**Background**

An integrator equips tree-planting crews in gravel desert and sets each machine up for one customer's site. Hand augers are slow there, and tractors damage the ground between planted rows. It needs a driverless wheeled rover with an arm that bores planting holes; the crew sets the seedlings by hand behind it. It will order 20 a year.

**Goals**

- Bore holes at least 150 mm wide and 300 mm deep at full width, with 60 N m at the auger.
- Travel at 1.2 m/s or more, with the auger at least 200 mm off the ground.
- Travel on slopes of 12° in any direction.
- Work for 4 hours on a charge, from 48 V.
- Let one person change the energy store, lifting no more than 12 kg at a time.
- Let anyone stop it from either side, or from a distance.
- Let the crew replace cutting edges and wheels on site with hand tools.

**Constraints**

- At most 1,100 mm wide, to pass between rows, and 2,400 mm long with the arm, to fit the crew's trailer.
- At most 200 kg.
- The auger's point must withstand 500 N upward, 300 N downward and 200 N sideways.
- A person may climb on from either side: 1,000 N.
- Air to 45 °C in full sun, blown dust and sudden showers; electrical housings to IP65.
- It carries the integrator's two satellite antennas, 182 mm across with 5/8-11 UNC threads, at least 600 mm apart and above the deck.
- Build cost at most €30,000 each at this volume, with no more than €2,000 of dedicated tooling for the series.

## Design

## What a hole asks of a light machine

The auger's point sits 67 mm below its outer cutting corners. A 300 mm hole and 200 mm of travel clearance therefore need about 570 mm of vertical movement. Drilling thrust lifts the front of the machine and pull-out loads it, so a machine under 200 kg has to limit both.

The load cases are the three forces at the point, 60 N m of drilling torque, a skid turn on gravel and a person on a step.

## Carrying the auger

| Choice | Alternative | Why it loses |
|---|---|---|
| One boom, auger hanging from its tip | Vertical slide | 570 mm of guides would run in blown dust |
| | Two-joint arm | It keeps the hole still, but needs a second actuator and driver |
| Electric screw actuator | Hydraulic cylinder | It needs a pump, tank and hoses for one movement |
| Skid steering | Steered wheels | Up to four more drives and pivots |
| Sealed body with heat exchanger | Filtered through-draught | Filters clog in dust |

The boom pivots 1,206 mm above ground, and its head hinge is 1,300 mm out. A range of −18.5° to +11.5° takes the point from 402 mm below ground to 266 mm above it. The outer cutting corners reach 335 mm.

The cost of a single boom is that its tip moves back about 95 mm while it bores. The wheels creep forward in step, and the head hangs plumb by its own weight. Travel and turning are blocked while the point is less than 100 mm above ground.

## Forces from the point to the wheels

**Lift.** Boom and head need an estimated 340 N m. Pull-out adds 300 N × 1.30 m = 390 N m, and 5 kg of soil adds 64 N m. With the boom near level the actuator's lever is 0.562 m: 794 / 0.562 = 1,410 N. The actuator is rated at 2,500 N, and its worm and screw hold the boom without power.

**Mast.** The actuator pulls the mast head forward with 1,410 × 0.66 = 931 N, 605 mm above the gussets. That alone is 563 N m on a 60 × 60 × 2 tube of 8,400 mm³, or 67 MPa in S235 steel.

**Boom.** At the actuator's lug, 300 N of pull, a head of about 21 kg and 5 kg of soil give 555 N × 0.643 m, 42 MPa in the same section. The side load gives 200 N × 1.30 m, 31 MPa at the pivot. A cap on the mast's end and a web inside the boom's root keep the thin tubes square there.

**Auger.** The side load bends the 30 mm spindle to 58 MPa at its lower bearing, and the 33.7 × 3.2 pipe to 64 MPa below its socket. Each turn reverses that stress, so the fatigue life of the socket's weld is still to be worked out. At 120 rpm, 60 N m takes 754 W, so a 1 kW motor with a 25:1 reducer fits. An M5 class 8.8 bolt shears at 14.2 mm² × 480 MPa × 30 mm = 205 N m at the class's minimum strength, below the gearbox's 250 N m shock rating. Above a tensile strength of about 980 MPa it would outlast the gearbox, so the order must cap the bolt's strength.

**Wheels.** Wheelbase and track are both 770 mm. A skid turn at a friction of 0.6 asks 0.6 × 1,470 N × 0.21 m / 4 = 46 N m per wheel on average. Each gearmotor gives 50 N m, and 100 N m at its peak for the more heavily loaded front pair, whose heating in long turns has yet to be calculated. Two 6205 bearings in a separate housing keep wheel loads off the gearbox.

**Head hinge.** It has no motor. Two spring-loaded pads damp the swing, and a polyurethane buffer ends it.

## A body that keeps dust out and heat moving

The tub is about 1 m² of 3 mm sheet: 8 kg in aluminium, 24 kg in steel. Aluminium saves 16 kg of the 200 kg allowed. The cabinet stands behind the mast, and the battery behind and partly below it, to balance the head.

A fan draws the tub's air through a tube into the cabinet. A closed heat exchanger cools it there, and it sinks back over drivers, motors and battery. A membrane vent evens out pressure when a shower cools the body, so that air isn't drawn in past the seals.

The battery is two 9 kg modules. The rear one lifts out through a hatch with four screws, and the front one slides back and follows.

## Making twenty a year without moulds

The tooling limit rules out injection moulds and casting dies of our own. Sheet, tube and bar carry the structure, and powder printing makes the few free shapes.

| Pieces | Material | Process | What it asks of the shape |
|---|---|---|---|
| Tub, deck, pods, hatches | 5052 | Laser, folding; tub and pods welded | Bend radius equal to thickness; 0.2 mm weld gaps |
| Cabinet and door | DC01, 1.2 mm | Laser, folding, welding | Closed corners under the gaskets |
| Mast and boom | S235 tube | Rolling, welding | Large bend radii; pin holes reamed after welding |
| Rails, base plate, cage plates | 6061 | Sawing or laser, drilling | Flat parts |
| Axles; spindle | C45; 42CrMo4 | Turning, milled keyways | Bearings pressed on from both ends |
| Hubs | 7075 | Turning, broaching | Keyed through bore |
| Flights | S355 | Laser, pressing | Half-turn pieces |
| Cutters; pilot point | 420; 42CrMo4 | Laser; turning and milling; hardening, grinding | Replaceable edges |
| Fan hood, stop guards, wheel centres | PA12 | Powder printing | Walls of about 2 mm or more |
| Gaskets | Foam | Laser | Flat frames |

## Bought parts and wiring

Bought in are the wheels with small-quad rims, gearmotors, actuator, drivers, battery modules, switchgear, heat exchanger, computer, receiver, lamps, bearings and seals.

The wheel drivers sit on the tub's walls, above their motors. The auger and lift drivers are in the cabinet. Leads run under the air tube and up a lacing bar, with grommets at sheet edges. The drill's power and sensor leads pass inside the boom and loop across the head hinge. Split glands let leads through with their plugs on.

A stop button on each side and a radio receiver feed one two-channel safety relay. It brakes every drive, then removes drive power a second later.

## Building and reaching it

1. Weld the tub, then fit gearmotors, axles, pods, steps, drivers and wiring.
2. Close the belly, then fit hubs, wheels, deck, rails and mast.
3. Pin on the boom, actuator and bench-built head.
4. Bolt on the cabinet, then fit its back plate and door, the auger and the battery.

Gearmotors come out through belly hatches once the axle housing is drawn. Each cutter is held by two screws, the pilot point by a spring pin and each wheel by three screws, under a cap with three more.

## Against the brief

| Target | Verdict |
|---|---|
| Hole 150 × 300 mm | Size met on level ground: 166 mm wide, 335 mm deep; boring gravel with 400 N of thrust to be tested |
| 60 N m at the auger | Met: rated 60, peak 120 |
| 1.2 m/s | Met on firm ground: 70 rpm on 420 mm tyres, 1.5 m/s |
| 200 mm clearance | Met: 266 mm |
| 12° slopes | To be tested; tipping estimated at 20° nose-down with soil on the flights |
| 4 hours, 48 V | To be tested: 1,440 Wh allows a 360 W mean |
| 12 kg lifts | Met: 9 kg |
| Stop from both sides and afar | Buttons and receiver fitted; the hand transmitter isn't in the model yet; function to be tested |
| Edges and wheels changed on site | Met: screws and one pin |
| 1,100 × 2,400 mm | Met: 950 × 2,106 mm |
| 200 kg | To be weighed; estimated at 150 kg |
| Forces at the point | To be proof-loaded; main sections worked above |
| 1,000 N on a step | To be tested; at a rung's end, 1,000 × 242 / 66 = 3.7 kN in one M5 screw |
| 45 °C, dust, IP65 | To be tested; battery heat in soft sand is open |
| Antennas | Met: 5/8-11 studs, 713 mm apart in plan, 114 and 643 mm above the deck |
| €30,000; €2,000 tooling | Not costed: parts and the flights' press tool need quotes. Served by one lift actuator, skid steering, stock wheels, folded sheet and no moulds |

The weak spots follow from low mass and few axes:

- The lift's force limits hold drilling to an estimated 400 N of thrust and 250 N of pull, because the wheels would lift soon after. A load pin at the actuator's foot stops the auger if a root pulls harder.
- Boring depends on wheels and boom moving together.
- There is no suspension.
- In soft sand on a hot day the battery may pass 55 °C, and the computer then slows the rover. The speed left must be worked out before release; under 1.2 m/s, the heat exchanger must grow.

design.py (build123d, millimetres) builds the pieces and their assembly, and ends with product, the parts list, where each made piece names the folder of its shop programs. Its other words: bodies: what moves as one, the first standing still; joins: how the copies of a body hold; joints: a tree, each at 0 in the pose drawn; holds_by: the pair that keeps a setting, or hand, or load; stops: copies that meet at the end of a range; loops: pins that close a linkage; couples: gears, screws, belts and cables; rolls: how it runs on the floor; cables: drawn only; order: each copy with the way it comes from, and how far; show: about six seconds of the product at work; along: threaded on before the wire is fixed; digs: goes into the ground; in_place: wound, tied or threaded where it sits; yearly: how many are made in a year; spec: the ratings, loads, sizes and flows of such a product; turn: leaves its place by turning; drives: what moves each axis; tools: tool points with their payload; unit: two parts of one bought reducer or screw. Part 1 of 5:

FILE: design.py
"""Desert tree-planting rover: a skid-steer chassis with a cabinet, a mast, a boom and a hanging auger."""
import math

from build123d import *


X, Y, Z = Vector(1, 0, 0), Vector(0, 1, 0), Vector(0, 0, 1)  # right, forward, up
UP, DOWN = (Align.CENTER, Align.CENTER, Align.MIN), (Align.CENTER, Align.CENTER, Align.MAX)
CUT = Mode.SUBTRACT
SIDES = (1, -1)
TWICE = [Location(), Rot(0, 0, 180)]  # rear and front, or right and left
PITCH = {3: 0.5, 4: 0.7, 5: 0.8, 6: 1, 8: 1.25, 10: 1.5, 16: 2}  # ISO 261 coarse threads
CLEAR = {3: 3.2, 4: 4.5, 5: 5.5, 6: 6.6, 8: 9, 10: 11}  # clearance holes
CLINCH = {4: (5.4, 7.9, 2), 5: (6.4, 8.7, 2), 6: (8.7, 11, 4)}  # self-clinching nuts: hole, body, height
SUNK = 2.24  # ISO 10642 head over the thread's diameter
FIT_GAP, SLIT = 0.2, 0.4  # between sheets that are welded edge on; between a bend and the ear that shuts its corner
EDGE_BREAK = 0.4  # chamfer on the open edges of pieces that are too large to tumble; broken edges are drawn square


def sin(degrees):
    return math.sin(math.radians(degrees))


def cos(degrees):
    return math.cos(math.radians(degrees))


def ring(radius, count, start=0):
    return [(radius * cos(start + k * 360 / count), radius * sin(start + k * 360 / count)) for k in range(count)]


def corners(x, y):
    return [(a * x, b * y) for a in SIDES for b in SIDES]


# ---------------------------------------------------------------- sizes: chassis
TUB_W, TUB_L, TUB_H, TUB_T = 388, 1010, 262, 3
BELLY_Z = 160
KNEE, RAKE = 165, 30  # above this height the tub's ends lean out
TUB_FLANGE = 30
TUB_IN = TUB_W - 2 * TUB_T - 2 * FIT_GAP
FLOOR_Z = BELLY_Z + TUB_T
WALL_Y = TUB_L / 2 - 2 * TUB_T  # inner face of an end wall
WALL_H, WALL_LIP = KNEE - 2 * TUB_T, 30
RAKE_L = (TUB_H - KNEE - 2.5 * TUB_T) / cos(RAKE)
BULKHEAD_Y, SHELF_Z, SHELF_LIP, AIR_HOLE = 305, 300, 16, 70
GASKET_W, GASKET_T, GASKET_GAP = 382, 2.4, 1.5  # closed-cell foam; the rivet nuts' heads limit its squeeze
RIVET_NUTS = {8: (11, 16, 8.5, 20), 6: (9, 13, 6.5, 17)}  # hole, head, start and end of the thread
LIP_NUTS = [(s * 60, 12) for s in SIDES]  # hold the deck's ends down
HATCH_R, HATCH_T, HATCH_NUT, HATCH_RIM, HATCH_SEAL = 6, 3, 19, 31, 12  # nuts, cover and gasket from an opening's edge
BELLY_COVER_W, BELLY_NUT_X = 372, 169  # as wide as the tub's flat floor allows
HATCHES = {"Drive hatch": (344, 132, 4, 2, [-403, 403]), "Deck hatch": (210, 150, 3, 3, [385])}  # opening's width and length, columns and rows of screws, places
HATCH_Z = BELLY_Z - GASKET_GAP - HATCH_T
DECK_W, DECK_L, DECK_T, SKIRT, SKIRT_L = 396, 1166, 3, 32, 1080
DECK_Z = BELLY_Z + TUB_H + GASKET_GAP
RAIL_X, RAIL_W, RAIL_H, RAIL_L = 178, 40, 20, 1000
RAIL_FOOT_L, RAIL_FOOT_T = 26, 4
RAIL_SCREWS = [k * 190 for k in range(-2, 3)]
RAIL_Z = DECK_Z + DECK_T + RAIL_FOOT_T
TOP_Z = RAIL_Z + RAIL_H
WELL_W, WELL_L, WELL_R, WELL_Y = 280, 184, 25, -324  # opens the tub to the cabinet, for leads, air and a hand at the fuses
COLLAR_W, COLLAR_H, COLLAR_GASKET_T = 10, 20, 6  # round the well; the cabinet's floor squeezes the gasket by a third
PANEL_THREAD, PANEL_HOLE = 16, 16.4  # M16 x 1.5 studs, sockets and glands
PANEL_W, PANEL_H, PANEL_T, PANEL_AT = 184, 38, 2, (-64, 29)
PANEL_SOCKETS, ISOLATOR_X = [-136 + k * 32 for k in range(4)], 4  # charging inlet, two data sockets, reset button
SOCKET_THREAD, INLET_THREAD = 18, 24  # the charger's plug fits no other socket
LIGHT_BAR_W, LIGHT_BAR_STUD, LIGHT_BAR_V = 244, 90, 82
TAIL_LAMP_X, TAIL_LAMP_V = 158, 74
BUMPER_TUBE, BUMPER_WALL, BUMPER_R = 20, 1.5, 2.5
BUMPER_W, BUMPER_ARM_L, BUMPER_ARM_X, BUMPER_POST_X = 590, 122, 100, 180
BUMPER_Z, BUMPER_RISE = 216, 90
BUMPER_FOOT_W, BUMPER_FOOT_H, BUMPER_FOOT_T, BUMPER_SCREW_GAP = 40, 120, 5, 36
BUMPER_WING_L = BUMPER_W / 2 - BUMPER_ARM_X + BUMPER_TUBE / 2
VENT_D = 3  # closed tubes breathe while they are welded
POD_Z, POD_SLOPE, POD_L, POD_ROOT_W, POD_NOSE_W, POD_T = 380, 10, 222, 380, 224, 2
POD_NOSE_FOLD, POD_END_FOLD, POD_ROOT_LEG, POD_ROOT_FOLD = 106, 100, 24, 220
POD_LOW, POD_CHIN, POD_FLOOR_Z = 276, 9, 279
POD_SCREW_Z, POD_DUCT_Z = 364, 312
BREATHER_THREAD, BREATHER_THREAD_L, BREATHER_ACROSS, BREATHER_H, BREATHER_NUT_T = 32, 12, 41, 20, 7  # membrane vent and its locknut, M32 x 1.5 to EN 60423
BREATHER_AT = Vector(-TUB_W / 2, 135, POD_DUCT_Z)  # inside the left pod, out of sun, spray and blown sand
STOP_X, STOP_HOLE = 187, 22.3  # 22 mm push button, IEC 60947-5-1
GUARD_D, GUARD_H, GUARD_BASE, GUARD_FOOT, GUARD_WING = 76, 56, 4, 7, 116
MUSHROOM_D, MUSHROOM_T, BUTTON_H, BUTTON_NUT_T = 40, 19, 57, 6  # its stroke of 4.5 ends above the guard's wings, so a palm works it
BUTTON_THREAD = GUARD_BASE + POD_T + BUTTON_NUT_T
STEP_Y, STEP_Z, STEP_L, STEP_H, STEP_T, STEP_WEB = 87, 172, 255, 94, 10, 20
STEP_MOUNTS, STEP_POST_SCREWS = (14, 80), (34, 60)
POD_SCREWS = (-STEP_Y, 0, STEP_Y)
RIB_W, RIB_D, RIB_T, RIB_L, RIB_Z = 25, 20, 3, 244, 170  # channel behind each step's cheek, from the tub's floor to its flange
RIB_HOLES = [z - RIB_Z for z in (*[STEP_Z + v for v in STEP_MOUNTS], POD_SCREW_Z)]
RUNG_D, RUNG_X, RUNGS = 18, 242, (12, 82)
RUNG_L = 2 * STEP_Y - STEP_T
STEP_POST_W, STEP_POST_H, STEP_POST_T, STEP_POST_DROP = 22, 112, 6, 4
BATTERY_W, BATTERY_L, BATTERY_H, BATTERY_Y = 200, 104, 255, -141  # two modules; the rear one stands under the hatch between cabinet and mast
BATTERY_BEVEL, BATTERY_STEP, BATTERY_STEP_H, BATTERY_PLAY, BATTERY_DROP_PLAY = 20, 60, 56, 1, 4  # the plug lies in the step
BATTERY_BACK, BATTERY_FRONT = BATTERY_Y - BATTERY_L / 2, BATTERY_Y + 1.5 * BATTERY_L
SHELF_W = BULKHEAD_Y + BATTERY_BACK - 3 * TUB_T
TRAY_T, TRAY_LEG, TRAY_PLAY, BATTERY_WALL_LIP = 2, 30, 0.4, 22
BATTERY_Z = FLOOR_Z + TRAY_T
PAD_L, PAD_W, PAD_T, PAD_SQUEEZE, LID_PAD_W, LID_PAD_T = 130, 18, 4, 1.2, 56, 25
LID_W, LID_L, LID_T, LID_RIB, LID_SEAL, LID_SCREWS = 260, 126, 2, 18, 7, corners(120, 44)
COAMING_H, LID_WASHER_T = 10, 1.6  # the washers limit the gasket's squeeze to a third
LID_Z = DECK_Z + DECK_T + COAMING_H + LID_WASHER_T
SWITCHGEAR = {"Fuse holder": (-146, 70, 0), "Contactor": (-80, 54, 17), "Busbar": (17, 100, 40)}  # place on the shelf, length, screws from its middle
SWITCHGEAR_Y, SWITCHGEAR_EAR, TERMINAL_H, TAPPING_PILOT = -260, 31, 25, 3.3
AIR_D, AIR_WALL, AIR_X, AIR_Z, AIR_START, AIR_L = 60, 1.5, 136, 362, -250, 450  # the tube through which the fan draws from the tub's front
AIR_PLAY, HOOD_WALL, HOOD_R, HOOD_SKEW, HOOD_SOCKET, HOOD_FLANGE_T = 0.4, 2, 70, 24, 14, 14
LOOM_Z, LOOM_D, LOOM_HOLE, LOOM_TIES = 312, 16, 28, (-190, -70, 100, 185)  # the leads that run the tub's length hang under that tube
TIE_W, TIE_T = 4.8, 1.2
P_CLIP_D, P_CLIP_W, P_CLIP_T, P_CLIP_LINER, P_CLIP_BEND, P_CLIP_HOLE = 10, 12, 0.8, 1.5, 1.5, 5.3  # rubber-lined steel clips
P_CLIP_HX, P_CLIP_END, P_CLIP_RUN, P_CLIP_ARC, P_CLIP_WIDE = 13, 19, 5.34, 285, 14.4
P_CLIP_AXIS, P_CLIP_LEGS = P_CLIP_D / 2 + P_CLIP_LINER + P_CLIP_T, 2 * P_CLIP_T + 0.2
P_CLIPS = [(AIR_X, -288, 0), (120, 262, 0), (60, 235, 90), (-60, 235, 90)]  # on the shelves: place and turn
WALL_CLIPS = [(-1, -175, 360), (-1, -270, 360), (1, -385, 391), (1, 385, 391)]  # side and place

# ---------------------------------------------------------------- sizes: wheels, measured outward from the tub's wall
WHEELBASE, TRACK, TYRE_D, TYRE_W, LUGS = 770, 770, 420, 180, 14
AXLE_Z, WHEEL_MID = TYRE_D / 2, (TRACK - TUB_W) / 2
BEAD_R, RIM_R, RIM_HALF, RIM_T = 101.5, 116, 76, 3  # 8 inch rim, 6 inch wide
BEARING_BORE, BEARING_D, BEARING_W = 25, 52, 15  # 6205
BEARING_GRIP = 0.01  # k5: the inner rings turn under the load and are pressed on; the outer rings slide into H7 bores
SPIGOT_D, SPIGOT_L = 52, 10
HOUSING_L, HOUSING_D, HOUSING_BORE, HOUSING_FLANGE_D, HOUSING_FLANGE_T = 184, 62, 46, 122, 12
AXLE_PAD_T, AXLE_PAD_IN, AXLE_PAD_OUT, AXLE_PAD_UP, AXLE_PAD_DOWN = 5, 87, 117, 85, 44
HOUSING_SCREWS = corners(48, 22)
INNER_BEARING, OUTER_BEARING = 61, 156
CIRCLIP_Z = OUTER_BEARING + BEARING_W
CIRCLIP_GROOVE_D, CIRCLIP_GROOVE_W = 55, 2.15  # DIN 472, 52 x 2
AXLE_D, SEAL_W, SPACER_BORE, SPACER_PLAY = 32, 7, 45, 0.2  # the 6205 wants shoulders of 30.6 or more and 46.4 or less
MOTOR_PLATE_W, MOTOR_PLATE_H, MOTOR_PLATE_T = 124, 84, 12
GEARBOX_SCREWS = ring(35, 4, 45)
GEARBOX_Z = -TUB_T - MOTOR_PLATE_T
GEARMOTOR_D, GEARBOX_L, MOTOR_L, BRAKE_L, ENCODER_L = 80, 68, 58, 26, 16
MOTOR_Z = GEARBOX_Z - GEARBOX_L
BRAKE_Z = MOTOR_Z - MOTOR_L
WHEEL_RATIO, AUGER_RATIO = 40, 25
STUB_D, STUB_PLAY, AXLE_START, AXLE_THREAD, AXLE_END = BEARING_BORE, 0.03, -60, 220, 249.5
KEY_W, KEY_H, KEY_SHAFT, KEY_HUB = 8, 7, 4, 3.3  # DIN 6885: width, height, depth in shaft and hub
STUB_KEY_L, HUB_KEY_L = 40, 28  # a stub's key bears 83 MPa at a wheel's peak torque and 89 at the auger's
STUB_KEY_Z, HUB_KEY_Z = -38, 204
HUB_Z, HUB_L, HUB_D, HUB_FLANGE_D, HUB_FLANGE_T = 188, 40, 46, 124, 12
HUB_PILOT_D, HUB_PILOT_L, HUB_SEAT, HUB_RECESS_D = 60, 4, 34, 34
HUB_WINDOW_D, HUB_WINDOWS = 22, ring(44, 3, 60)
HUB_WASHER_D, HUB_WASHER_BORE, HUB_WASHER_T = 32, 17, 6
WHEEL_SCREWS = ring(50, 3)  # a small quad's stock wheel: three M10 on a 100 circle, centre bore 60
RIM_Z, CAP_Z = HUB_Z + HUB_L + RIM_T, HUB_Z + HUB_L + HUB_PILOT_L
CAP_TIP, CAP_SIDE, CAP_CORNER, CAP_T = 74, 48, 10, 23
CAP_LOBES, CAP_LOBE_D, CAP_EYE_D, CAP_LOBE_DEPTH = ring(25, 3), 40, 14, 2.5
CAP_WALL, CAP_HOLLOW, CAP_BOSS_D, CAP_THREAD = 2.5, 18.5, 14, 9  # hollow over the wheel screws and the locknut
DRIVER_W, DRIVER_H, DRIVER_T, DRIVER_V = 130, 80, 36, 130
DRIVER_SCREWS = [*[(a * 35, 154) for a in (-1, 0, 1)], *[(a * 35, 100) for a in SIDES]]
WHEELS = {"rear right": (1, -1, 60), "front right": (1, 1, 80), "rear left": (-1, -1, 20), "front left": (-1, 1, 45)}  # side, end, turn

# ---------------------------------------------------------------- sizes: mast, boom and actuator
BASE_W, BASE_L, BASE_T, BASE_Y, BASE_SCREWS = 392, 320, 15, -35, (-160, 30, 95)
BASE_NOTCH_W = 300  # open over the battery hatch, as far as the mast's foot
FOOT_W, FOOT_L, FOOT_T, FOOT_Y, FOOT_SCREWS, DRAIN_D = 150, 190, 6, 25, corners(57, 75), 16
MAST_Y, MAST_Z = 7, TOP_Z + BASE_T + FOOT_T
BOX, BOX_R, MAST_WALL, BOOM_WALL = 60, 4, 2, 2  # the mast bears 60 MPa at the lift's limit
MAST_FEEDS, MAST_LEAN, MAST_R, MAST_HEAD = (187, 292), 7, 1500, 75
PIVOT = Vector(0, MAST_Y - MAST_R * (1 - cos(MAST_LEAN)) - (MAST_FEEDS[1] + MAST_HEAD) * sin(MAST_LEAN),
               MAST_Z + MAST_FEEDS[0] + MAST_R * sin(MAST_LEAN) + (MAST_FEEDS[1] + MAST_HEAD) * cos(MAST_LEAN))
LUG_T, LUG_W, LUG_L, LUG_END, CHEEK_T = 5, 56, 90, 22, 8
WEB_T, WEB_DEPTH, WEB_PLAY, MAST_CAP_PLAY = 3, 25, 1, 0.3  # mast cap and boom web keep the tubes square at the pivot; the web's seam stays behind the plug
MAST_LUG, TIE_DROP, TIE_LOOP = (75, -212), 272, (-34, -21)  # from the pivot, along the leaning mast
FORK_PLAY = 0.5  # each side of what turns between two lugs
SLEEVE_D, BUSH_D, BUSH_L, BUSH_FLANGE = 28, 18, 12, 1
SLEEVE_L = BOX - 2 * BUSH_FLANGE - 2 * FORK_PLAY
PIVOT_PIN, EYE_PIN, PIN_PLAY = 16, 12, 0.05
PIN_GROOVES, PIN_GROOVE_W = {PIVOT_PIN: 15.2, EYE_PIN: 11.5}, 1.1  # DIN 471
PIN_GRIP, PIN_TAIL, PIN_HEAD = BOX + 2 * LUG_T + 0.8, 4, 4
EYE_W, EYE_D, EYE_SPACER_D, EYE_SPACER_BORE = 28, 26, 24, 12.2
EYE_SPACER_L = (BOX - EYE_W) / 2 - FORK_PLAY
BOOM_START, BOOM_DIP, BOOM_FEEDS, BOOM_BENDS, BOOM_R = (-41, 65), 8, (483, 333, 147), (15, -7), 1200
BOOM_POSE, BOOM_RANGE = -2, (-18.5, 11.5)  # the actuator's whole stroke: the point goes from 400 under the ground to 265 over it
BOOM_LUGS, TIP = [(657, -87), (500, -93)], (1300, -45)  # from the pivot
BOOM_DUCTS, BOOM_DUCT_D, TIP_DUCT_D = (125, 138), 36, 20  # from the root and from the tip; a plug passes before the split grommet goes in
ROOT_EAR, TIP_EAR = (8, 122), (0, 152)
SWING, STOP_R, STOP_PIN, BUFFER_D, BUFFER_BORE, BUFFER_L = (-24, 31), 42, 12, 32, 11.7, 56  # 12.5 degrees to spare at each end of the boom's range
STOP_AT = ring(STOP_R, 1, 90 - BOOM_POSE + sum(SWING) / 2)[0]
FOOT_PIN = Vector(0, 100, 525)
LOAD_HEAD_D, LOAD_HEAD_L, LOAD_FLAG, LOAD_FLAG_T = 22, 26, 24, 3  # the foot pin measures the actuator's force; a screw in its flag keeps it square to it
STROKE, SCREW_LEAD, WORM_RATIO = 300, 4, 10
ROD_D, COVER_D, COVER_START, COVER_END, LEAD_SCREW_D = 28, 40, 110, 548, 16
NUT_D, NUT_L, NUT_HOME = 33, 40, 195
WORM_AT, LIFT_MOTOR_D, LIFT_MOTOR = (-29, 68), 88, (34, 140)

# ---------------------------------------------------------------- sizes: drill head, measured from its hinge
HANGER_L, HANGER_DOWN, HANGER_R, HANGER_SCREWS = 50, 48, 12, corners(17, 14)
HORN_ROOT, HORN_TIP, HORN_T = 25, 48, 11  # two horns meet the buffer
HORN = (SWING[1] - SWING[0]) / 2 + math.degrees(math.asin(BUFFER_D / 2 / STOP_R))
DAMPER_D, DAMPER_DROP, DAMPER_PAD_L = 16, 24, 15  # two pads rub on the tip plates with 200 N and 2.4 N m
DAMPER_BORE, DAMPER_DRAW, DAMPER_HEAD_D, DAMPER_HEAD_DEPTH, DAMPER_KEY_HOLE = 14, 1, 8, 8, 5  # a screw draws each pad 1 in, on to its shoulder, to hang the head
SPRING_D, SPRING_WIRE, SPRING_COILS, SPRING_FREE, SPRING_L = 13, 2.2, 8, 38.5, BOX - 2 * DAMPER_PAD_L
CAGE_D, CAGE_T, CAGE_RODS, ROD_L, ROD_ABOVE = 280, 8, ring(125, 4), 365, 11
CAGE_SLOT_R, CAGE_SLOT_W, CAGE_SLOT_ARC = 112, 30, 56  # between the rods, to lighten the head
CROSS_L, CROSS_W, CROSS_HUB_D = 410, 30, 130
DRILL_D, DRILL_CAP_L, DRILL_FRAME_L, REDUCER_L = 178, 64, 120, 50
DRILL_TIES, DRILL_SCREWS, SENSOR_AT = ring(96, 6, 30), ring(70, 4), (50, 50)
DRILL_TOP = -HANGER_DOWN - CAGE_T
REDUCER_TOP = DRILL_TOP - DRILL_CAP_L - DRILL_FRAME_L
SPINDLE_TOP = REDUCER_TOP - REDUCER_L
QUILL_D, QUILL_L, QUILL_PILOT_D, QUILL_END, QUILL_SCREWS = 124, 40, 70, 70, ring(48, 4, 45)
SPINDLE_D, QUILL_BORE, QUILL_BEARING_W, SPINDLE_BEARINGS = 30, 62, 16, (-20.2, -60)  # 6206
SPINDLE_SHOULDER, SPINDLE_FILLET, QUILL_SHOULDER, SPINDLE_SEAL_D = 37, 0.8, 55, 47  # the 6206 wants shoulders of 35.6 or more and 56.4 or less
SPINDLE_STUB_D, SPINDLE_STUB, SPINDLE_KEY_Z, SPINDLE_LAND, SPINDLE_END = 28, 46, 24, -74, -126
SOCKET_D, SOCKET_L, SOCKET_DEPTH, SHEAR_DROP, SHEAR_HOLE = 42, 66, SPINDLE_LAND - SPINDLE_END, 30, 5.2
AUGER_TOP = SPINDLE_TOP + SPINDLE_LAND
AUGER_D, AUGER_LEAD, FLIGHT_T, FLIGHT_HALVES, FLIGHT_END = 160, 240, 3, 4, -1005
SHAFT_D, SHAFT_WALL, SHAFT_END, SHAFT_PLUG_D = 33.7, 3.2, -1045, 26.3  # 1 inch pipe
SHAFT_L = AUGER_TOP - SOCKET_L - SHAFT_END
FLIGHT_BORE, FLIGHT_GAP = SHAFT_D / 2 + 0.15, 0.1  # root gaps of the welds
AUGER_TURN = 160
SEAT_T, CUTTER_T, CUTTER_RAKE, CUTTER_BEVEL, CUTTER_SCREWS = 10, 5, 30, 30, [(42, -14), (62, -28)]
CUTTER_EDGE = [(15, -17), (63, -65)]  # runs radially from the pilot point to 3 beyond the flights
POINT_L, POINT_PLUG, POINT_PIN_Z, POINT_PIN, POINT_PIN_L = 65, 28, 12, 6, 35
BLADE_W, BLADE_T, BLADE_NECK, BLADE_SHOULDER, BLADE_FILLET = 56, 8, -14, -26, 3
BLADE_APEX, BLADE_BEVEL, BLADE_BLANK_TIP = -70.5, 45, 16  # its two edges stand at right angles and would meet at the apex

# ---------------------------------------------------------------- sizes: cabinet and aerials
CAB_W, CAB_D, CAB_H, CAB_T, CAB_FRONT = 420, 223, 535, 1.2, -210
CAB_BEND = 2 * CAB_T  # outer radius
CAB_LIP, CAB_GUTTER = 15, 17.8
CAB_OPEN = CAB_W - 2 * (2 * CAB_BEND + CAB_LIP) - 2 * FIT_GAP
CAB_SCREWS = (-410, -245)
BONDED_D, BONDED_LIP_D, BONDED_T, BONDED_LIP_T = 16, 10.8, 1.6, 2  # bonded seals M8 under the screws through the floor
STIFFENER_W, STIFFENER_T, STIFFENER_Y = 60, 3, -400
ROOF_Z = TOP_Z + CAB_H
DOOR_D, DOOR_GAP, DOOR_GASKET_T, DOOR_GASKET_W, DOOR_OPEN = 24, 3, 10, 20, 208.5
DOOR_H = CAB_H - 4
DOOR_Y = CAB_FRONT - CAB_D - DOOR_GAP - DOOR_D
HINGE_D, HINGE_L, HINGE_PIN, HINGE_LIFT, HINGE_OFF, HINGE_HEIGHTS = 12, 60, 7, 22, 8, (100, 435)
HINGE_AT = Vector(-CAB_W / 2 - HINGE_OFF, CAB_FRONT - CAB_D - DOOR_GAP / 2, TOP_Z)
LOCK_AT, LOCK_W, LOCK_H, LOCK_T, LOCK_BARREL, LOCK_SCREWS = (110, 0), 44, 116, 8, -22, (50, -46)
LOCK_SLOT, CAM_L, KEEPER_W, KEEPER_H, KEEPER_T = (22, 76, 5), 62, 48, 80, 3
BACK_W, BACK_H, BACK_T, BACK_V, BACK_STANDOFF, BACK_SCREWS = 340, 430, 4, 250, 12, corners(158, 203)
UNITS = {"Computer": (-78, 135, 140, 100, 55), "Receiver": (92, 150, 110, 70, 35), "Auger driver": (98, 10, 105, 160, 55), "Lift driver": (-72, -46, 120, 64, 35),
         "Converter": (92, -110, 100, 65, 35), "Safety relay": (98, -178, 80, 50, 45), "Terminal rail": (-75, -130, 150, 35, 48)}  # place, width, height, depth
UNIT_EAR, UNIT_SEAT = 7, 15
BOARD_AT, BOARD_W, BOARD_H, BOARD_R, BOARD_T, BOARD_LIFT, BOARD_HOLES = (-72, 36), 160, 76, 3, 1.6, 12, corners(75, 33)
BOARD_TERMINALS = {"supply": (-60, -30), "right stop": (-36, -30), "left stop": (-14, -30), "radio stop": (8, -30), "contactor": (33, -30), "lamps": (56, -30),
                   "can": (54, 30), "serial": (-36, 30), "relay inputs": (70, 13), "relay outputs": (70, -14)}
TRUNK_AT, TRUNK_D, TRUNK_HOLE, TRUNK_RING = (22, -372), 22, 36, 8.4  # the cabinet's leads rise through a grommet and are tied to a bar
LACING_T, LACING_L, LACING_FOOT, LACING_SCREW, TRUNK_TIES = 3, 368, 20, 204, [k * 90 for k in range(-2, 3)]
COOLER_W, COOLER_H, COOLER_D, COOLER_R, COOLER_AT = 140, 420, 100, 4, (77, 270)  # heat exchanger on the left wall, from the cabinet's front and floor
COOLER_PORT_D, COOLER_PORTS, COOLER_SOCKET, COOLER_SEAL = 100, [(0, s * 135) for s in SIDES], (0, -50), 8
COOLER_SCREWS = [(s * 54, k * 194) for s in SIDES for k in (-1, 0, 1)]
FAN_S, FAN_T, FAN_FLANGE, FAN_BORE, FAN_HUB, FAN_STRUT, FAN_BLADES = 80, 25, 4, 76.4, 35, 3, 7  # 80 mm axial fan
FAN_AT, FAN_HOLES, FAN_LEDGE = (92, -368), corners(35.75, 35.75), 46  # on a corner of the floor that stands over the well
FRONT_GLANDS = [(x, 498) for x in (70, 18, -50, -100)]  # drill, drill sensor, actuator and load pin leads
SPLIT_GLANDS = {20: (24, 10.2, 30, 6), 40: (46, 12.2, 46, 7)}  # thread: spanner, bore, nut's spanner and height; they close round a lead that has its plugs on
GLAND_PLAY = 0.4
ROOF_GLANDS = [(175, -277), (186, -232)]
ENTRY_AT, ENTRY_W, ENTRY_L, ENTRY_H, ENTRY_T, ENTRY_DRAFT = (165, -294), 70, 88, 14, 3, 10  # low cover on the roof that carries the first gland
ROOF_UNITS = {"Radio": (-163, -411), "Camera": (-50, -400), "Stop receiver": (45, -400), "Whip aerial": (153, -228)}
DOME_D, DOME_RIM, DOME_TOP, DOME_NECK_D = 182, 52, 76, 44
DOME_THREAD, DOME_PITCH, DOME_STUD = 15.875, 2.309, 18  # 5/8-11 UNC
REAR_POST_AT, REAR_POST_H, REAR_POST_D, REAR_POST_FOOT = (152, -398), 84, 22, 32
FRONT_POST_Y, FRONT_POST_H, FRONT_POST_D, FRONT_POST_COLLAR, FRONT_POST_STUD = 315, 90, 14, 22, 16
POST_RING_BORE, POST_RING_CORD, POST_RING_SEAT, TOMMY_D, TOMMY_Z = 10, 2, 1.5, 4, 70  # O-ring under the rear post, tommy hole in the front post
AERIAL_LEAD_X, CLIPS = 148, (330, 160, -165)
RELIEF, DOME_RELIEF_D, FRONT_POST_RELIEF_D = 4, 12.5, 6.2  # thread undercuts

# Sockets on the bought units: thread of the keyed plug, place and direction on the piece
SOCKET_H, PLUG_L = 8, {12: 24, 16: 28, 28: 45, 30: 45}
SOCKETS = {
    "Wheel motor": [(16, (0, GEARMOTOR_D / 2, MOTOR_Z - 28), Y)],
    "Wheel brake": [(12, (0, GEARMOTOR_D / 2 - 2, BRAKE_Z - BRAKE_L / 2), Y)],
    "Wheel driver": [(d, (u, DRIVER_V - 22, -TUB_T - DRIVER_T), -Z) for d, u in [(16, 0), (12, -25), (16, 25), (12, -50), (12, 50)]],
    "Battery": [(30, (BATTERY_STEP - BATTERY_W / 2, 0, BATTERY_H - BATTERY_STEP_H / 2), -X)],
    "Fuse holder": [(16, (3, 0, 36), Z), (12, (24, 0, 36), Z)],
    "Contactor": [(12, (s * 11, 0, 56), Z) for s in SIDES],
    "Busbar": [(16, (-28, 0, 36), Z), (16, (38, -24, 18), -Y), *[(16, (50, s * 12, 14), X) for s in SIDES], (28, (5, -24, 20), -Y), (12, (0, 0, 36), Z)],
    "Computer": [(12, (u, v, UNITS["Computer"][4]), Z) for v in (-30, 30) for u in (-45, -15, 15, 45)],
    "Receiver": [(12, (u, 0, UNITS["Receiver"][4]), Z) for u in (-35, 0, 35)],
    "Auger driver": [(d, (u, v, UNITS["Auger driver"][4]), Z) for d, u, v in [(28, 25, -48), (28, 25, 48), (12, -25, 60), (12, -25, -5), (12, -25, -40), (12, -25, 30)]],
    "Lift driver": [(12, (u, 0, UNITS["Lift driver"][4]), Z) for u in (-42, -14, 14, 42)],
    "Converter": [(12, (u, 0, UNITS["Converter"][4]), Z) for u in (30, -30)],
    "Safety relay": [(12, (u, 0, UNITS["Safety relay"][4]), Z) for u in (-26, 0, 26)],
    "Heat exchanger": [(12, (*COOLER_SOCKET, GASKET_GAP), -Z)],
    "Load pin": [(12, (0, 0, -LOAD_HEAD_L), -Z)],
    "Actuator gearbox": [(12, (-36, *WORM_AT), -X)],
    "Drill motor cap": [(28, (DRILL_D / 2 * cos(230), DRILL_D / 2 * sin(230), -46), Vector(cos(230), sin(230), 0)), (12, (*SENSOR_AT, 0), Z)],
    "Antenna base": [(12, (0, 40, -8), Y)],
}


# ---------------------------------------------------------------- features that many pieces share
def frame(origin, z=Z, x=None):
    return Location(Plane(origin, x_dir=x, z_dir=z))


def outline(points, plane=Plane.XY, edge=fillet):
    """A polygon; a third number rounds (or chamfers) that corner."""
    with BuildSketch() as flat:
        with BuildLine():
            Polyline(*[p[:2] for p in points], close=True)
        make_face()
        for p in points:
            if len(p) > 2:
                edge(flat.vertices().sort_by_distance((p[0], p[1], 0))[0], p[2])
    return plane * flat.sketch


def turned(*rows, mode=Mode.ADD):
    """Revolves a section about z. Rows: diameter, z and, if it has one, the corner's chamfer."""
    revolve(outline([(row[0] / 2, *row[1:]) for row in rows], Plane.XZ, chamfer), Axis.Z, mode=mode)


def disc(d, start, end, at=((0, 0),), mode=Mode.ADD):
    with Locations(*[(*p, (start + end) / 2) for p in at]):
        Cylinder(d / 2, abs(end - start), mode=mode)


def block(w, h, start, end, r=0, at=(0, 0), mode=Mode.ADD):
    with BuildSketch(Plane.XY.offset(start), mode=Mode.PRIVATE) as flat:
        with Locations(at):
            RectangleRounded(w, h, r) if r else Rectangle(w, h)
    extrude(flat.sketch, end - start, mode=mode)


def holes(d, points, plane=Plane.XY, depth=40):
    """Round holes through a wall that lies about the plane."""
    with Locations(*[plane.location * Pos(*p) for p in points]):
        Cylinder(d / 2, depth, mode=CUT)


def blind_depth(d, depth):
    return depth + 3 * PITCH[d]


def tapped(d, depth, places):
    """Blind threads, down from each place, with the tap drill running on."""
    with Locations(*places):
        Cylinder(d / 2, depth, align=DOWN, mode=CUT)
        Cylinder((d - PITCH[d]) / 2, blind_depth(d, depth), align=DOWN, mode=CUT)


def countersunk(d, places):
    with Locations(*places):
        CounterSinkHole(CLEAR[d] / 2, SUNK * d / 2, 40, 90)


def folded(sheet, a, b, angle, t):
    """The axis of a bend of radius t at the edge a-b, and the plane of the leg beyond it. The metal lies left of a-b, from z = 0 to t; a positive angle folds up."""
    start, end = (sheet.from_local_coords((*p, 0)) for p in (a, b))
    back = (start - end).normalized()
    axis = Axis(start + sheet.z_dir * (2 * t if angle > 0 else -t), back)
    way = Axis((0, 0, 0), back)
    return axis, Plane(axis.position + ((start + end) / 2 - axis.position).rotate(way, angle), x_dir=back, z_dir=sheet.z_dir.rotate(way, angle))


def flange(sheet, a, b, angle, t, leg):
    """Folds a leg off the edge a-b. leg: its length, or its corners from the b end round to the a end."""
    axis, plane = folded(sheet, a, b, angle, t)
    edge = Face(Wire.make_polygon([sheet.from_local_coords(p) for p in ((*a, 0), (*b, 0), (*b, t), (*a, t))]))
    revolve(edge, axis if angle > 0 else -axis, abs(angle))
    half = math.dist(a, b) / 2
    extrude(outline([(half, 0), (-half, 0), *(leg if isinstance(leg, list) else [(-half, leg), (half, leg)])], plane), t, dir=plane.z_dir)
    return plane


def box_section(size, wall, r, plane=Plane.XY):
    with BuildSketch(plane) as flat:
        RectangleRounded(size, size, r)
        RectangleRounded(size - 2 * wall, size - 2 * wall, r - wall, mode=CUT)
    return flat.sketch


def bent_line(start, heading, feeds, bends, radius):
    """The centre line of a bent tube in the YZ plane; heading in degrees up from +y."""
    point, edges = Vector(0, *start), []
    for feed, bend in zip(feeds, (*bends, 0)):
        way = Vector(0, cos(heading), sin(heading))
        edges.append(Edge.make_line(point, point + way * feed))
        point += way * feed
        if bend:
            end = point + Vector(0, cos(heading + bend / 2), sin(heading + bend / 2)) * 2 * radius * sin(abs(bend) / 2)
            edges.append(Edge.make_tangent_arc(point, way, end))
            point, heading = end, heading + bend
    return edges


def keyway(length, shaft, z):
    with BuildSketch(Plane((shaft / 2 - KEY_SHAFT, 0, z), x_dir=Z, z_dir=X), mode=Mode.PRIVATE) as slot:
        SlotOverall(length, KEY_W)
    extrude(slot.sketch, KEY_H, mode=CUT)


def keyed_bore(d, start, end):
    disc(d, start, end, mode=CUT)
    block(d / 2 + KEY_HUB, KEY_W, start, end, at=((d / 2 + KEY_HUB) / 2, 0), mode=CUT)


def sockets(name):
    for d, point, way in SOCKETS[name]:
        with Locations(frame(Vector(point) + way * SOCKET_H, way)):
            Cylinder(d / 2 + 2, SOCKET_H + 2, align=DOWN)
            Cylinder(d / 2, SOCKET_H, align=DOWN, mode=CUT)


# ---------------------------------------------------------------- chassis
def wheel_frame(side, end):
    return frame((side * TUB_W / 2, end * WHEELBASE / 2, AXLE_Z), X * side, Y * side)


def hatch_screws(name):
    """Evenly spaced round the opening."""
    width, length, columns, rows, _ = HATCHES[name]
    x, y = min(width / 2 + HATCH_NUT, BELLY_NUT_X), length / 2 + HATCH_NUT
    return [(x * (2 * a / (columns - 1) - 1), y * (2 * b / (rows - 1) - 1)) for b in range(rows) for a in range(columns) if a in (0, columns - 1) or b in (0, rows - 1)]


def hatch_points(name):
    return [(u, y + v) for y in HATCHES[name][-1] for u, v in hatch_screws(name)]


def hatch_openings(name):
    width, length, _, _, places = HATCHES[name]
    for y in places:
        block(width, length, 0, TUB_T, HATCH_R, (0, y), CUT)
    holes(RIVET_NUTS[6][0], hatch_points(name))


HATCH_POINTS, DECK_HATCH_POINTS = map(hatch_points, HATCHES)


def make_tub():
    half, flat, leg = TUB_L / 2, TUB_W / 2 - 2 * TUB_T, TUB_H - 4 * TUB_T
    knee, top, ear = KNEE - 2 * TUB_T, leg + 2 * TUB_T, (TUB_FLANGE_L + TUB_T) / 2
    edge = [(half, knee), (half + (top - knee) * sin(RAKE) / cos(RAKE), top), (ear, top), (ear, leg)]  # an ear shuts the corner beside the end wall's lip; the seam fills its relief
    with BuildPart() as tub:
        block(2 * flat, TUB_L, 0, TUB_T)
        hatch_openings("Drive hatch")
        for s in SIDES:
            wall = flange(Plane.XY, (s * flat, -s * half), (s * flat, s * half), 90, TUB_T, [(-u, v) for u, v in edge] + edge[::-1])
            flange(wall, (TUB_FLANGE_L / 2, leg), (-TUB_FLANGE_L / 2, leg), 90, TUB_T, TUB_FLANGE)
            holes(RIVET_NUTS[8][0], [(s * RAIL_X, y) for y in RAIL_SCREWS], Plane.XY.offset(TUB_H), 10)
            side = Plane((s * TUB_W / 2, 0, -BELLY_Z), x_dir=Y * s, z_dir=X * s)
            for d, points in ((SPIGOT_D + 0.4, [(0, 0)]), (CLEAR[8], HOUSING_SCREWS), (CLEAR[5], DRIVER_SCREWS)):
                holes(d, [(end * WHEELBASE / 2 + u, AXLE_Z + v) for end in SIDES for u, v in points], side, 10)
            holes(CLEAR[5], [(a * STEP_Y, STEP_Z + v) for a in SIDES for v in STEP_MOUNTS], side, 10)
            holes(CLEAR[5], [(y, POD_SCREW_Z) for y in POD_SCREWS], side, 10)
            holes(PANEL_HOLE, [(0, POD_DUCT_Z)], side, 10)
        holes(BREATHER_THREAD + GLAND_PLAY, [(0, 0)], Plane(BREATHER_AT - Z * BELLY_Z, z_dir=X), 10)
    return tub.part


def hatch(name):
    width, length = HATCHES[name][:2]
    with BuildPart() as cover:
        block(min(BELLY_COVER_W, width + 2 * HATCH_RIM), length + 2 * HATCH_RIM, 0, HATCH_T, HATCH_RIM - HATCH_NUT)
        holes(CLEAR[6], hatch_screws(name))
    return cover.part


def make_drive_hatch():  # a gearmotor drops out here once its axle housing is drawn
    return hatch("Drive hatch")


def make_deck_hatch():  # over the front drivers and their plugs
    return hatch("Deck hatch")


def flat_frame(width, length, r, wall, t):
    """A flat frame round an opening."""
    with BuildPart() as part:
        block(width + 2 * wall, length + 2 * wall, 0, t, r + wall)
        block(width, length, 0, t, r, mode=CUT)
    return part.part


def hatch_gasket(name):
    return flat_frame(*HATCHES[name][:2], HATCH_R, HATCH_SEAL, GASKET_T)


def make_drive_gasket():
    return hatch_gasket("Drive hatch")


def make_deck_hatch_gasket():
    return hatch_gasket("Deck hatch")


WALL_EDGE = (TUB_IN / 2, WALL_H), (-TUB_IN / 2, WALL_H)
RAKED = folded(Plane.XY, *WALL_EDGE, RAKE, TUB_T)[1]
LIP_FOLD = (TUB_IN / 2, RAKE_L), (-TUB_IN / 2, RAKE_L), -90 - RAKE, TUB_T
LIP = folded(RAKED, *LIP_FOLD)[1].offset(TUB_T)
TUB_FLANGE_L = 2 * (WALL_Y + LIP.from_local_coords((0, WALL_LIP, 0)).Z - FIT_GAP)  # from lip to lip
DECK_END_SCREWS = [(x, s * (WALL_Y + LIP.from_local_coords((x, v, 0)).Z)) for s in SIDES for x, v in LIP_NUTS]
BUMPER_SCREWS = [(s * BUMPER_ARM_X, BUMPER_Z + (BUMPER_RISE + a * BUMPER_SCREW_GAP) / 2 - FLOOR_Z) for s in SIDES for a in SIDES]
LIGHT_BAR_STUDS = [(s * LIGHT_BAR_STUD, LIGHT_BAR_V) for s in SIDES]
TAIL_LAMPS = [(s * TAIL_LAMP_X, TAIL_LAMP_V) for s in SIDES]
PANEL_HOLES = [(x, PANEL_AT[1]) for x in (*PANEL_SOCKETS, ISOLATOR_X)]


def cross_wall(height):
    """Stands between the tub's sides and follows its bends."""
    return outline([(-TUB_IN / 2, 0, TUB_T), (TUB_IN / 2, 0, TUB_T), (TUB_IN / 2, height), (-TUB_IN / 2, height)])


def end_wall(studs):
    with BuildPart() as wall:
        extrude(cross_wall(WALL_H), TUB_T, dir=Z)
        holes(CLINCH[6][0], BUMPER_SCREWS)
        flange(Plane.XY, *WALL_EDGE, RAKE, TUB_T, RAKE_L)
        holes(PANEL_HOLE, studs, RAKED, 10)
        flange(RAKED, *LIP_FOLD, WALL_LIP)
        holes(RIVET_NUTS[6][0], LIP_NUTS, LIP, 3 * TUB_T)
    return wall.part


def make_rear_wall():
    return end_wall(LIGHT_BAR_STUDS + TAIL_LAMPS + PANEL_HOLES)


def make_front_wall():
    return end_wall(LIGHT_BAR_STUDS)


def make_panel_plate():
    with BuildPart() as plate:
        block(PANEL_W, PANEL_H, 0, PANEL_T, 4)
        holes(PANEL_HOLE, [(x - PANEL_AT[0], 0) for x, _ in PANEL_HOLES])
    return plate.part


SWITCHGEAR_SCREWS = [(x + s * screw, SWITCHGEAR_Y + s * SWITCHGEAR_EAR) for x, _, screw in SWITCHGEAR.values() for s in SIDES]
P_CLIP_SCREWS = [(x + P_CLIP_HX * cos(turn), y + P_CLIP_HX * sin(turn)) for x, y, turn in P_CLIPS]


def make_bulkhead():  # takes the axles' moment across the tub; its shelf carries switchgear and clips, and its lip backs the battery
    height, half = SHELF_Z - FLOOR_Z - 2 * TUB_T, TUB_IN / 2
    pilots = [(x, y) if y < 0 else (-x, -y) for x, y in SWITCHGEAR_SCREWS + P_CLIP_SCREWS]
    with BuildPart() as bulkhead:
        extrude(cross_wall(height), TUB_T, dir=Z)
        holes(AIR_HOLE, [(x, height / 2) for x in (-100, 0, 100)])
        shelf = flange(Plane.XY, (half, height), (-half, height), -90, TUB_T, SHELF_W)
        flange(shelf, (half, SHELF_W), (-half, SHELF_W), -90, TUB_T, SHELF_LIP)
        holes(TAPPING_PILOT, [(x, y + BULKHEAD_Y) for x, y in pilots], Plane((0, height + 2 * TUB_T, 0), x_dir=X, z_dir=Y), 10)
    return bulkhead.part


BATTERY_WALL_H = TRAY_T + BATTERY_H - BATTERY_BEVEL + TUB_T - BATTERY_PLAY + (PAD_T - PAD_SQUEEZE - TUB_T) / sin(45)
WEDGE_FOLD = (TUB_IN / 2, BATTERY_WALL_H), (-TUB_IN / 2, BATTERY_WALL_H), 45, TUB_T


def make_battery_wall():  # its leaning lip wedges the front module down and presses both back; air passes on the left
    half, left = TUB_IN / 2, -(TUB_IN + BATTERY_W) / 4
    lip = [(half, BATTERY_WALL_LIP - 11), (BATTERY_W / 2, BATTERY_WALL_LIP)]  # shorter under the tub's flanges
    with BuildPart() as wall:
        extrude(cross_wall(BATTERY_WALL_H), TUB_T, dir=Z)
        holes(AIR_HOLE - 10, [(left, 45 + k * 72) for k in range(3)])
        holes(AIR_HOLE, [(s * 45, v) for s in SIDES for v in (55, 145)])
        holes(AIR_D + AIR_PLAY, [(AIR_X, AIR_Z - FLOOR_Z)])
        holes(LOOM_HOLE, [(AIR_X, LOOM_Z - FLOOR_Z)])
        flange(Plane.XY, *WEDGE_FOLD, [(-u, v) for u, v in lip] + lip[::-1])
    return wall.part


def make_deck_gasket():
    with BuildPart() as gasket:
        block(GASKET_W, TUB_FLANGE_L + 2 * WALL_LIP, 0, GASKET_T, 6)
        block(TUB_W - 4 * TUB_T - 2 * TUB_FLANGE, TUB_FLANGE_L + 4, 0, GASKET_T, 6, mode=CUT)
        holes(RIVET_NUTS[8][1] + 1, [(s * RAIL_X, y) for s in SIDES for y in RAIL_SCREWS])
        holes(RIVET_NUTS[6][1] + 1, DECK_END_SCREWS)
    return gasket.part


BATTERY_OPENING = BATTERY_W + 2 * BATTERY_DROP_PLAY, BATTERY_L + 2 * BATTERY_DROP_PLAY


def make_deck():
    flat = DECK_W / 2 - 2 * DECK_T
    with BuildPart() as deck:
        block(2 * flat, DECK_L, 0, DECK_T)
        holes(CLEAR[8], [(s * RAIL_X, y) for s in SIDES for y in RAIL_SCREWS])
        holes(CLEAR[6], DECK_END_SCREWS)
        block(WELL_W, WELL_L, 0, DECK_T, WELL_R, (0, WELL_Y), CUT)
        block(*BATTERY_OPENING, 0, DECK_T, HATCH_R, (0, BATTERY_Y), CUT)
        hatch_openings("Deck hatch")
        for s in SIDES:
            flange(Plane.XY, (s * flat, -s * DECK_L / 2), (s * flat, s * DECK_L / 2), -90, DECK_T, [(-SKIRT_L / 2, SKIRT), (SKIRT_L / 2, SKIRT)])
    return deck.part


def well_frame(t):
    return flat_frame(WELL_W, WELL_L, WELL_R, COLLAR_W, t)


def make_duct_sleeve():  # bonded to the deck round the well
    return well_frame(COLLAR_H)


def make_duct_gasket():
    return well_frame(COLLAR_GASKET_T)


def make_rail_foot():
    with BuildPart() as foot:
        block(RAIL_W - 8, RAIL_FOOT_L, 0, RAIL_FOOT_T, 3)
        holes(CLEAR[8], [(0, 0)])
    return foot.part


RAIL_THREADS = (*CAB_SCREWS, *BASE_SCREWS, FRONT_POST_Y)


def make_rail():
    with BuildPart() as rail:
        block(RAIL_W, RAIL_L, 0, RAIL_H)
        countersunk(8, [(0, y, RAIL_H) for y in RAIL_SCREWS])
        holes(8, [(0, y) for y in RAIL_THREADS], depth=2 * RAIL_H)
    return rail.part


def bumper_tube(length, vent=False):
    with BuildPart() as tube:
        extrude(box_section(BUMPER_TUBE, BUMPER_WALL, BUMPER_R), length / 2, both=True)
        if vent:
            holes(VENT_D, [(0, 0)], Plane.YZ.offset(BUMPER_TUBE / 2), 8)
    return tube.part


def make_bumper_bar():
    return bumper_tube(BUMPER_W)


def make_bumper_wing():
    return bumper_tube(BUMPER_WING_L)


def make_bumper_arm():
    return bumper_tube(BUMPER_ARM_L, vent=True)


def make_bumper_post():
    return bumper_tube(BUMPER_RISE - BUMPER_TUBE, vent=True)


def make_bumper_foot():
    with BuildPart() as foot:
        block(BUMPER_FOOT_W, BUMPER_FOOT_H, 0, BUMPER_FOOT_T, 4)
        holes(CLEAR[6], [(0, a * BUMPER_SCREW_GAP / 2) for a in SIDES])
    return foot.part


def end_plug(size, wall, r, depth):
    inside = size - 2 * wall
    with BuildPart() as plug:
        block(size, size, 0, 3, r)
        block(inside, inside, -depth, 0, r - wall + 1)
        block(inside - 4, inside - 4, -depth, 0, mode=CUT)
    return plug.part


def make_tube_plug():
    return end_plug(BUMPER_TUBE, BUMPER_WALL, BUMPER_R, 11)


POD = Pos(TUB_W / 2 + POD_T * (2 + sin(POD_SLOPE)), 0, POD_Z) * Rot(0, POD_SLOPE, 0)  # the right pod's top

POD_TOP = [(0, -POD_ROOT_W / 2), (POD_L, -POD_NOSE_W / 2), (POD_L, POD_NOSE_W / 2), (0, POD_ROOT_W / 2)]
POD_FOLDS = [(POD_TOP[k], POD_TOP[k + 1], -angle) for k, angle in enumerate((POD_END_FOLD, POD_NOSE_FOLD, POD_END_FOLD))]
POD_ROOT = (0, POD_ROOT_FOLD / 2), (0, -POD_ROOT_FOLD / 2), -90 - POD_SLOPE


def pod_corners(z):
    """Where the tub's wall and the pod's three walls meet at height z, in the pod's own axes."""
    home = POD.inverse()
    walls = [folded(Plane.XY, *fold, POD_T)[1].offset(-FIT_GAP) for fold in POD_FOLDS]
    tub, level = Plane(home * frame((TUB_W / 2 + FIT_GAP, 0, 0), X)), Plane(home * Pos(0, 0, z))
    return [level.intersect(a.intersect(b)) for a, b in zip([tub, *walls], [*walls, tub])]


def make_pod():
    low, high = pod_corners(POD_LOW), pod_corners(POD_Z - POD_L * sin(POD_SLOPE) - 3 * POD_T)  # between these the walls meet at a weld's gap
    with BuildPart() as pod:
        extrude(outline(POD_TOP), POD_T, dir=Z)
        holes(STOP_HOLE, [(STOP_X, 0)])
        for k, fold in enumerate(POD_FOLDS):
            leg = [tuple(folded(Plane.XY, *fold, POD_T)[1].to_local_coords(p))[:2] for p in (high[k + 1], low[k + 1], low[k], high[k])]
            flange(Plane.XY, *fold, POD_T, [*leg[:2], *([(0, leg[2][1] + POD_CHIN, 400)] if k == 1 else []), *leg[2:]])
        flange(Plane.XY, *POD_ROOT, POD_T, POD_ROOT_LEG)
        holes(CLINCH[5][0], [(y, 0) for y in POD_SCREWS], Plane(POD.inverse() * frame((TUB_W / 2, 0, POD_SCREW_Z), X, Y)), 8)
    return pod.part


def make_pod_floor():
    with BuildPart() as floor:
        extrude(outline([tuple((POD * Pos(p)).position)[:2] for p in pod_corners(POD_FLOOR_Z)]), POD_T, dir=Z)
        holes(5, [(TUB_W / 2 + 30, 0)])  # drain
    return floor.part


def make_stop_guard():
    r = GUARD_D / 2
    wing = outline([(r - 13, 0), (r - 5, 0), (r, GUARD_H * 0.5, 60), (r - 6, GUARD_H, 2), (r - 12, GUARD_H, 2)], Plane.XZ)
    arch = outline([(-22, 0), (22, 0), (33, GUARD_H * 0.55, 30), (20, GUARD_H, 18), (-20, GUARD_H, 18), (-33, GUARD_H * 0.55, 30)], Plane.XZ)
    with BuildPart() as guard:
        for s in SIDES:
            revolve(Rot(0, 0, s * 90 - GUARD_WING / 2) * wing, Axis.Z, GUARD_WING)
        extrude(arch, GUARD_D, both=True, mode=Mode.INTERSECT)
        disc(GUARD_D - 12, 0, GUARD_FOOT)
        disc(30.5, GUARD_BASE, GUARD_FOOT, mode=CUT)  # round the button's collar
        holes(STOP_HOLE + 0.3, [(0, 0)])
    return guard.part


def make_stop_button():
    shank, head = -BUTTON_THREAD - 4, BUTTON_H - MUSHROOM_T
    with BuildPart() as button:
        turned((0, shank), (22, shank), (22, 0), (29.5, 0), (29.5, head - 9), (20, head - 9), (20, head), (MUSHROOM_D, head), (MUSHROOM_D, BUTTON_H, 6), (0, BUTTON_H))
    return button.part


def make_stop_contacts():  # from the button's nut
    with BuildPart() as contacts:
        disc(29, -6, 0)
        block(22, 38, -37, -6, 2)
        disc(22, -4, 0, mode=CUT)
    return contacts.part


STEP_THREADS = [(5, 11, frame((0, v, STEP_T / 2), -X)) for v in STEP_MOUNTS] + [(5, 11, frame((STEP_L, v, STEP_T / 2), X)) for v in STEP_POST_SCREWS]


def make_step_cheek():
    with BuildPart() as cheek:
        block(STEP_L, STEP_H, 0, STEP_T, 2, (STEP_L / 2, STEP_H / 2))
        for start, end in ((24, 150), (172, STEP_L - 22)):
            block(end - start, STEP_H - 2 * STEP_WEB, 0, STEP_T, 6, ((start + end) / 2, STEP_H / 2), CUT)
        holes(CLEAR[6], [(RUNG_X, v) for v in RUNGS])
        for d, depth, place in STEP_THREADS:
            tapped(d, depth, [place])
    return cheek.part


def make_step_rib():  # takes a climber's moment off the thin wall
    with BuildPart() as rib:
        block(RIB_W, RIB_D, 0, RIB_L, at=(0, RIB_D / 2))
        block(RIB_W - 2 * RIB_T, RIB_D, 0, RIB_L, at=(0, RIB_D / 2 + RIB_T), mode=CUT)
        holes(CLEAR[5], [(0, z) for z in RIB_HOLES], Plane.XZ)
    return rib.part


def make_step_post():
    with BuildPart() as post:
        block(STEP_POST_W, STEP_POST_H, 0, STEP_POST_T, 3, (0, STEP_POST_H / 2 - STEP_POST_DROP))
        holes(CLEAR[5], [(0, v) for v in STEP_POST_SCREWS])
    return post.part


RUNG_THREAD = 14


def make_step_rung():
    with BuildPart() as rung:
        disc(RUNG_D, -RUNG_L / 2, RUNG_L / 2)
        tapped(6, RUNG_THREAD, [frame(Z * s * RUNG_L / 2, Z * s) for s in SIDES])
    return rung.part


def make_battery_tray():  # the front module slides forward in it; its rear edge stops the rear one's foot
    half, back, front = BATTERY_W / 2 + TRAY_PLAY - TRAY_T, TRAY_T - TRAY_PLAY, 2 * BATTERY_L - 8
    edges = [(half, front), (half, back), (-half, back), (-half, front)]
    with BuildPart() as tray:
        extrude(outline(edges[::-1]), TRAY_T, dir=Z)
        for a, b in zip(edges[1:], edges):
            flange(Plane.XY, a, b, 90, TRAY_T, TRAY_LEG)
    return tray.part


def pad(width, t):
    with BuildPart() as part:
        block(PAD_L, width, 0, t, 3)
    return part.part


def make_battery_pad():  # under the wall's lip
    return pad(PAD_W, PAD_T)


def make_lid_pad():  # holds the rear module down
    return pad(LID_PAD_W, LID_PAD_T)


def make_battery_coaming():  # bonded to the deck, which shuts its threads; it keeps standing water off the gasket
    with BuildPart() as coaming:
        block(LID_W, BATTERY_OPENING[1] + 2 * COLLAR_W, 0, COAMING_H, HATCH_R)
        block(*BATTERY_OPENING, 0, COAMING_H, HATCH_R, mode=CUT)
        holes(6, LID_SCREWS)
    return coaming.part


def make_battery_hatch():  # four screws free it; each 9 kg module then lifts out by its handle
    with BuildPart() as lid:
        block(LID_W, LID_L, 0, LID_T)
        holes(CLEAR[6], LID_SCREWS)
        for s in SIDES:
            flange(Plane.XY, (s * LID_W / 2, s * LID_L / 2), (-s * LID_W / 2, s * LID_L / 2), 90, LID_T, LID_RIB)
    return lid.part


def make_battery_gasket():
    return flat_frame(*BATTERY_OPENING, HATCH_R, LID_SEAL, GASKET_T)


def barrel(point, way, d=12):
    """A crimped cable lug in its boot, or a lead's gland, ending at the point."""
    with Locations(frame(point, way)):
        Cylinder(d / 2, 12, align=DOWN)


FUSE_INPUTS, FUSE_PLUS, FUSE_MINUS = [((-20, 0, 44), Z), ((-16, 28, TERMINAL_H), Y)], (20, -28, TERMINAL_H), (22, 28, TERMINAL_H)
CONTACTOR_IN, CONTACTOR_OUT = (0, -32, TERMINAL_H), (31, 0, TERMINAL_H)
BUSBAR_PLUS, BUSBAR_MINUS, BUSBAR_RETURN = (-58, 0, TERMINAL_H), (-20, 32, TERMINAL_H), (28, 0, 44)
